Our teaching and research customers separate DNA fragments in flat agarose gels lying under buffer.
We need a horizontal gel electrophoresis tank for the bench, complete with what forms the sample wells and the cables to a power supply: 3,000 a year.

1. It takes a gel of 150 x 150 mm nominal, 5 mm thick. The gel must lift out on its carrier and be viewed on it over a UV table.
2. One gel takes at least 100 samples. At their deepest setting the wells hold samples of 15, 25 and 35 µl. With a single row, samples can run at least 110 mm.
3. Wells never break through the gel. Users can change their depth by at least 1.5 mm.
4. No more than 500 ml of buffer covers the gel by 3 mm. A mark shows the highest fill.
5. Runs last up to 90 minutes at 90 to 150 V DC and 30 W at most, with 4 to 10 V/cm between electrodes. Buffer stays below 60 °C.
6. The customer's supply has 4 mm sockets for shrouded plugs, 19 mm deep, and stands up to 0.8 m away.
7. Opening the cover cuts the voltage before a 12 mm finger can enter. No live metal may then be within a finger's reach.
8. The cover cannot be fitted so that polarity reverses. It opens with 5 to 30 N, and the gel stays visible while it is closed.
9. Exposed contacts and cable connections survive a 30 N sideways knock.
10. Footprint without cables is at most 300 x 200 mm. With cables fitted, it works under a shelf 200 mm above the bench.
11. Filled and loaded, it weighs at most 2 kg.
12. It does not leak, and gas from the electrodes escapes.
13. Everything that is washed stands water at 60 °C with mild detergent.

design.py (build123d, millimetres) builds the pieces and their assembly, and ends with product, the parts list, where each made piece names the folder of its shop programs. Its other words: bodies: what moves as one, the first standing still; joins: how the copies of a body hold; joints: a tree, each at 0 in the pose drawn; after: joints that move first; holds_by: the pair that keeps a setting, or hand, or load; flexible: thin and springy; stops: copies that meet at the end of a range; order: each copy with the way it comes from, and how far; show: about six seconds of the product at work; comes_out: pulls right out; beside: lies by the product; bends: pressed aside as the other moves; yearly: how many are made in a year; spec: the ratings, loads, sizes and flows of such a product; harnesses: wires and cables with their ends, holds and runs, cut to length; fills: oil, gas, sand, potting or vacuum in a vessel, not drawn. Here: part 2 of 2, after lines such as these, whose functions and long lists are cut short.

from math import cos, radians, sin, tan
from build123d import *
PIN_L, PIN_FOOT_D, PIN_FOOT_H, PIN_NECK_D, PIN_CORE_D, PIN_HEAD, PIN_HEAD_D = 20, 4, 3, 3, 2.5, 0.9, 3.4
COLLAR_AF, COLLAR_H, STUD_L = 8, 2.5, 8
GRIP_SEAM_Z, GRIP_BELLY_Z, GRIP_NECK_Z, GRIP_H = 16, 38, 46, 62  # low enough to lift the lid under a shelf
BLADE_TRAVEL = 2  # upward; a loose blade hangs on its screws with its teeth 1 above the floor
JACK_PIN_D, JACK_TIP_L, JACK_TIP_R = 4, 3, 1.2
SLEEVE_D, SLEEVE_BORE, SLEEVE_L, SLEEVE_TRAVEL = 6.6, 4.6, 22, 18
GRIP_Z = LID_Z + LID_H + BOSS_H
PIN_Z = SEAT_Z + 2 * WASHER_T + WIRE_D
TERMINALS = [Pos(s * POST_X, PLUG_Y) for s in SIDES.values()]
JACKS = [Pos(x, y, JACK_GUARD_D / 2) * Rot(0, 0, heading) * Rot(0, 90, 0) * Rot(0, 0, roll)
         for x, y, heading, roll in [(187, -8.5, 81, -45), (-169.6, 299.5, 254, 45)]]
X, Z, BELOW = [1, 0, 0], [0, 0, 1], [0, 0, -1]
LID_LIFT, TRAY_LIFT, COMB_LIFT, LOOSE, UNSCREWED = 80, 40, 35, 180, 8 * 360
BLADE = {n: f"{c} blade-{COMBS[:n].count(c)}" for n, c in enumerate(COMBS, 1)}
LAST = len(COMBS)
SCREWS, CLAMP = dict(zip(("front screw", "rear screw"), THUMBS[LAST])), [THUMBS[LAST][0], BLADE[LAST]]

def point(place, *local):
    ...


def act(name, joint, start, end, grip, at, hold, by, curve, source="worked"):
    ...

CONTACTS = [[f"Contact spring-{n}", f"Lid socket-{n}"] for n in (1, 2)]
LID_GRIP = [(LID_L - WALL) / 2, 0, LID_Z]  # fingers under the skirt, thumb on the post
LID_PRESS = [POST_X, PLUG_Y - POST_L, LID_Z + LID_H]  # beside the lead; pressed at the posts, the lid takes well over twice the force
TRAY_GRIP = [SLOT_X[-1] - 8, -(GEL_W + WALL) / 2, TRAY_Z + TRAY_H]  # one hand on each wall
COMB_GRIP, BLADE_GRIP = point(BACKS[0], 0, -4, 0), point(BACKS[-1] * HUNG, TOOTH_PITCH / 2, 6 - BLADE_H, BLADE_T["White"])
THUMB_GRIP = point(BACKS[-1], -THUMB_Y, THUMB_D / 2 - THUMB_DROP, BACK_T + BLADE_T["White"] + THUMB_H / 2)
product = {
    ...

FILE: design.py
    "spec": {
        "volts": 150, "watts": 30, "range_c": [4, 60], "meets": ["water"],
        "wetted": ["Tank-1", "Gel tray-1", "Red cassette-1", "Black cassette-1", "Anode wire-1", "Cathode wire-1", "Wire tube-1", "Wire tube-2", *BLADE.values()],
        "loads": [{"on": "Terminal plug-1", "newtons": 30, "way": X, "at": point(TERMINALS[0], 0, 0, PIN_Z + COLLAR_H + PIN_L)},
                  {"on": "Red grip-1", "newtons": 30, "way": X, "at": point(TERMINALS[0], 0, 0, GRIP_Z + GRIP_NECK_Z)}],  # knocks
        "mates": [["Supply pin-1", "4 mm plug"], ["Lid socket-1", "4 mm socket"]],
        "acts": [
            act("lift lid off", "lid", 0, LID_LIFT, "Lid-1", LID_GRIP, "Red cassette-1", CONTACTS, [[0, 6.7], [2.5, 6.7], [4, 2.1], [LID_LIFT, 2.1]]),
            act("lift tray out", "tray", 0, TRAY_LIFT, "Gel tray-1", TRAY_GRIP, "Tank-1", [], [[0, 2.6], [TRAY_LIFT, 2.6]]),
            act("loosen thumbscrew", "front screw", 0, LOOSE, CLAMP[0], THUMB_GRIP, "Comb back-6", [CLAMP],
                [[0, 80], [40, 3], [LOOSE, 3]], "usual torque"),
            act("set blade height", "blade", 0, BLADE_TRAVEL, BLADE[LAST], BLADE_GRIP, "Comb back-6", [], [[0, 0.05], [BLADE_TRAVEL, 0.05]]),
            act("tighten thumbscrew", "front screw", LOOSE, 0, CLAMP[0], THUMB_GRIP, "Comb back-6", [CLAMP],
                [[LOOSE, 3], [40, 3], [0, 100]], "usual torque"),
            act("lower comb into slots", "comb 1", COMB_LIFT, 0, "Comb back-1", COMB_GRIP, "Gel tray-1", [], [[COMB_LIFT, -0.2], [0, -0.2]]),
            act("draw comb from gel", "comb 1", 0, COMB_LIFT, "Comb back-1", COMB_GRIP, "Gel tray-1", ["suction"],
                [[0, 2], [4, 1], [5, 0.2], [COMB_LIFT, 0.2]], "guessed"),
            act("place tray", "tray", TRAY_LIFT, 0, "Gel tray-1", TRAY_GRIP, "Tank-1", [], [[TRAY_LIFT, -2.6], [0, -2.6]]),
            act("press lid on", "lid", LID_LIFT, 0, "Lid-1", LID_PRESS, "Tank-1", CONTACTS, [[LID_LIFT, -2.1], [4, -2.1], [3, 3.1], [2.5, 2.5], [0, 2.5]]),
            act("plug into supply", "sleeve 1", 0, SLEEVE_TRAVEL, "Supply sleeve-1", point(JACKS[0], 0, 0, 0), "Red supply plug-1",
                ["the bought plug's own sleeve spring", "its pin's friction in the supply's socket"],
                [[0, 1.5], [JACK_TIP_L, 2], [6, 10], [8, 8], [SLEEVE_TRAVEL, 10]], "guessed"),
        ],
    },
}
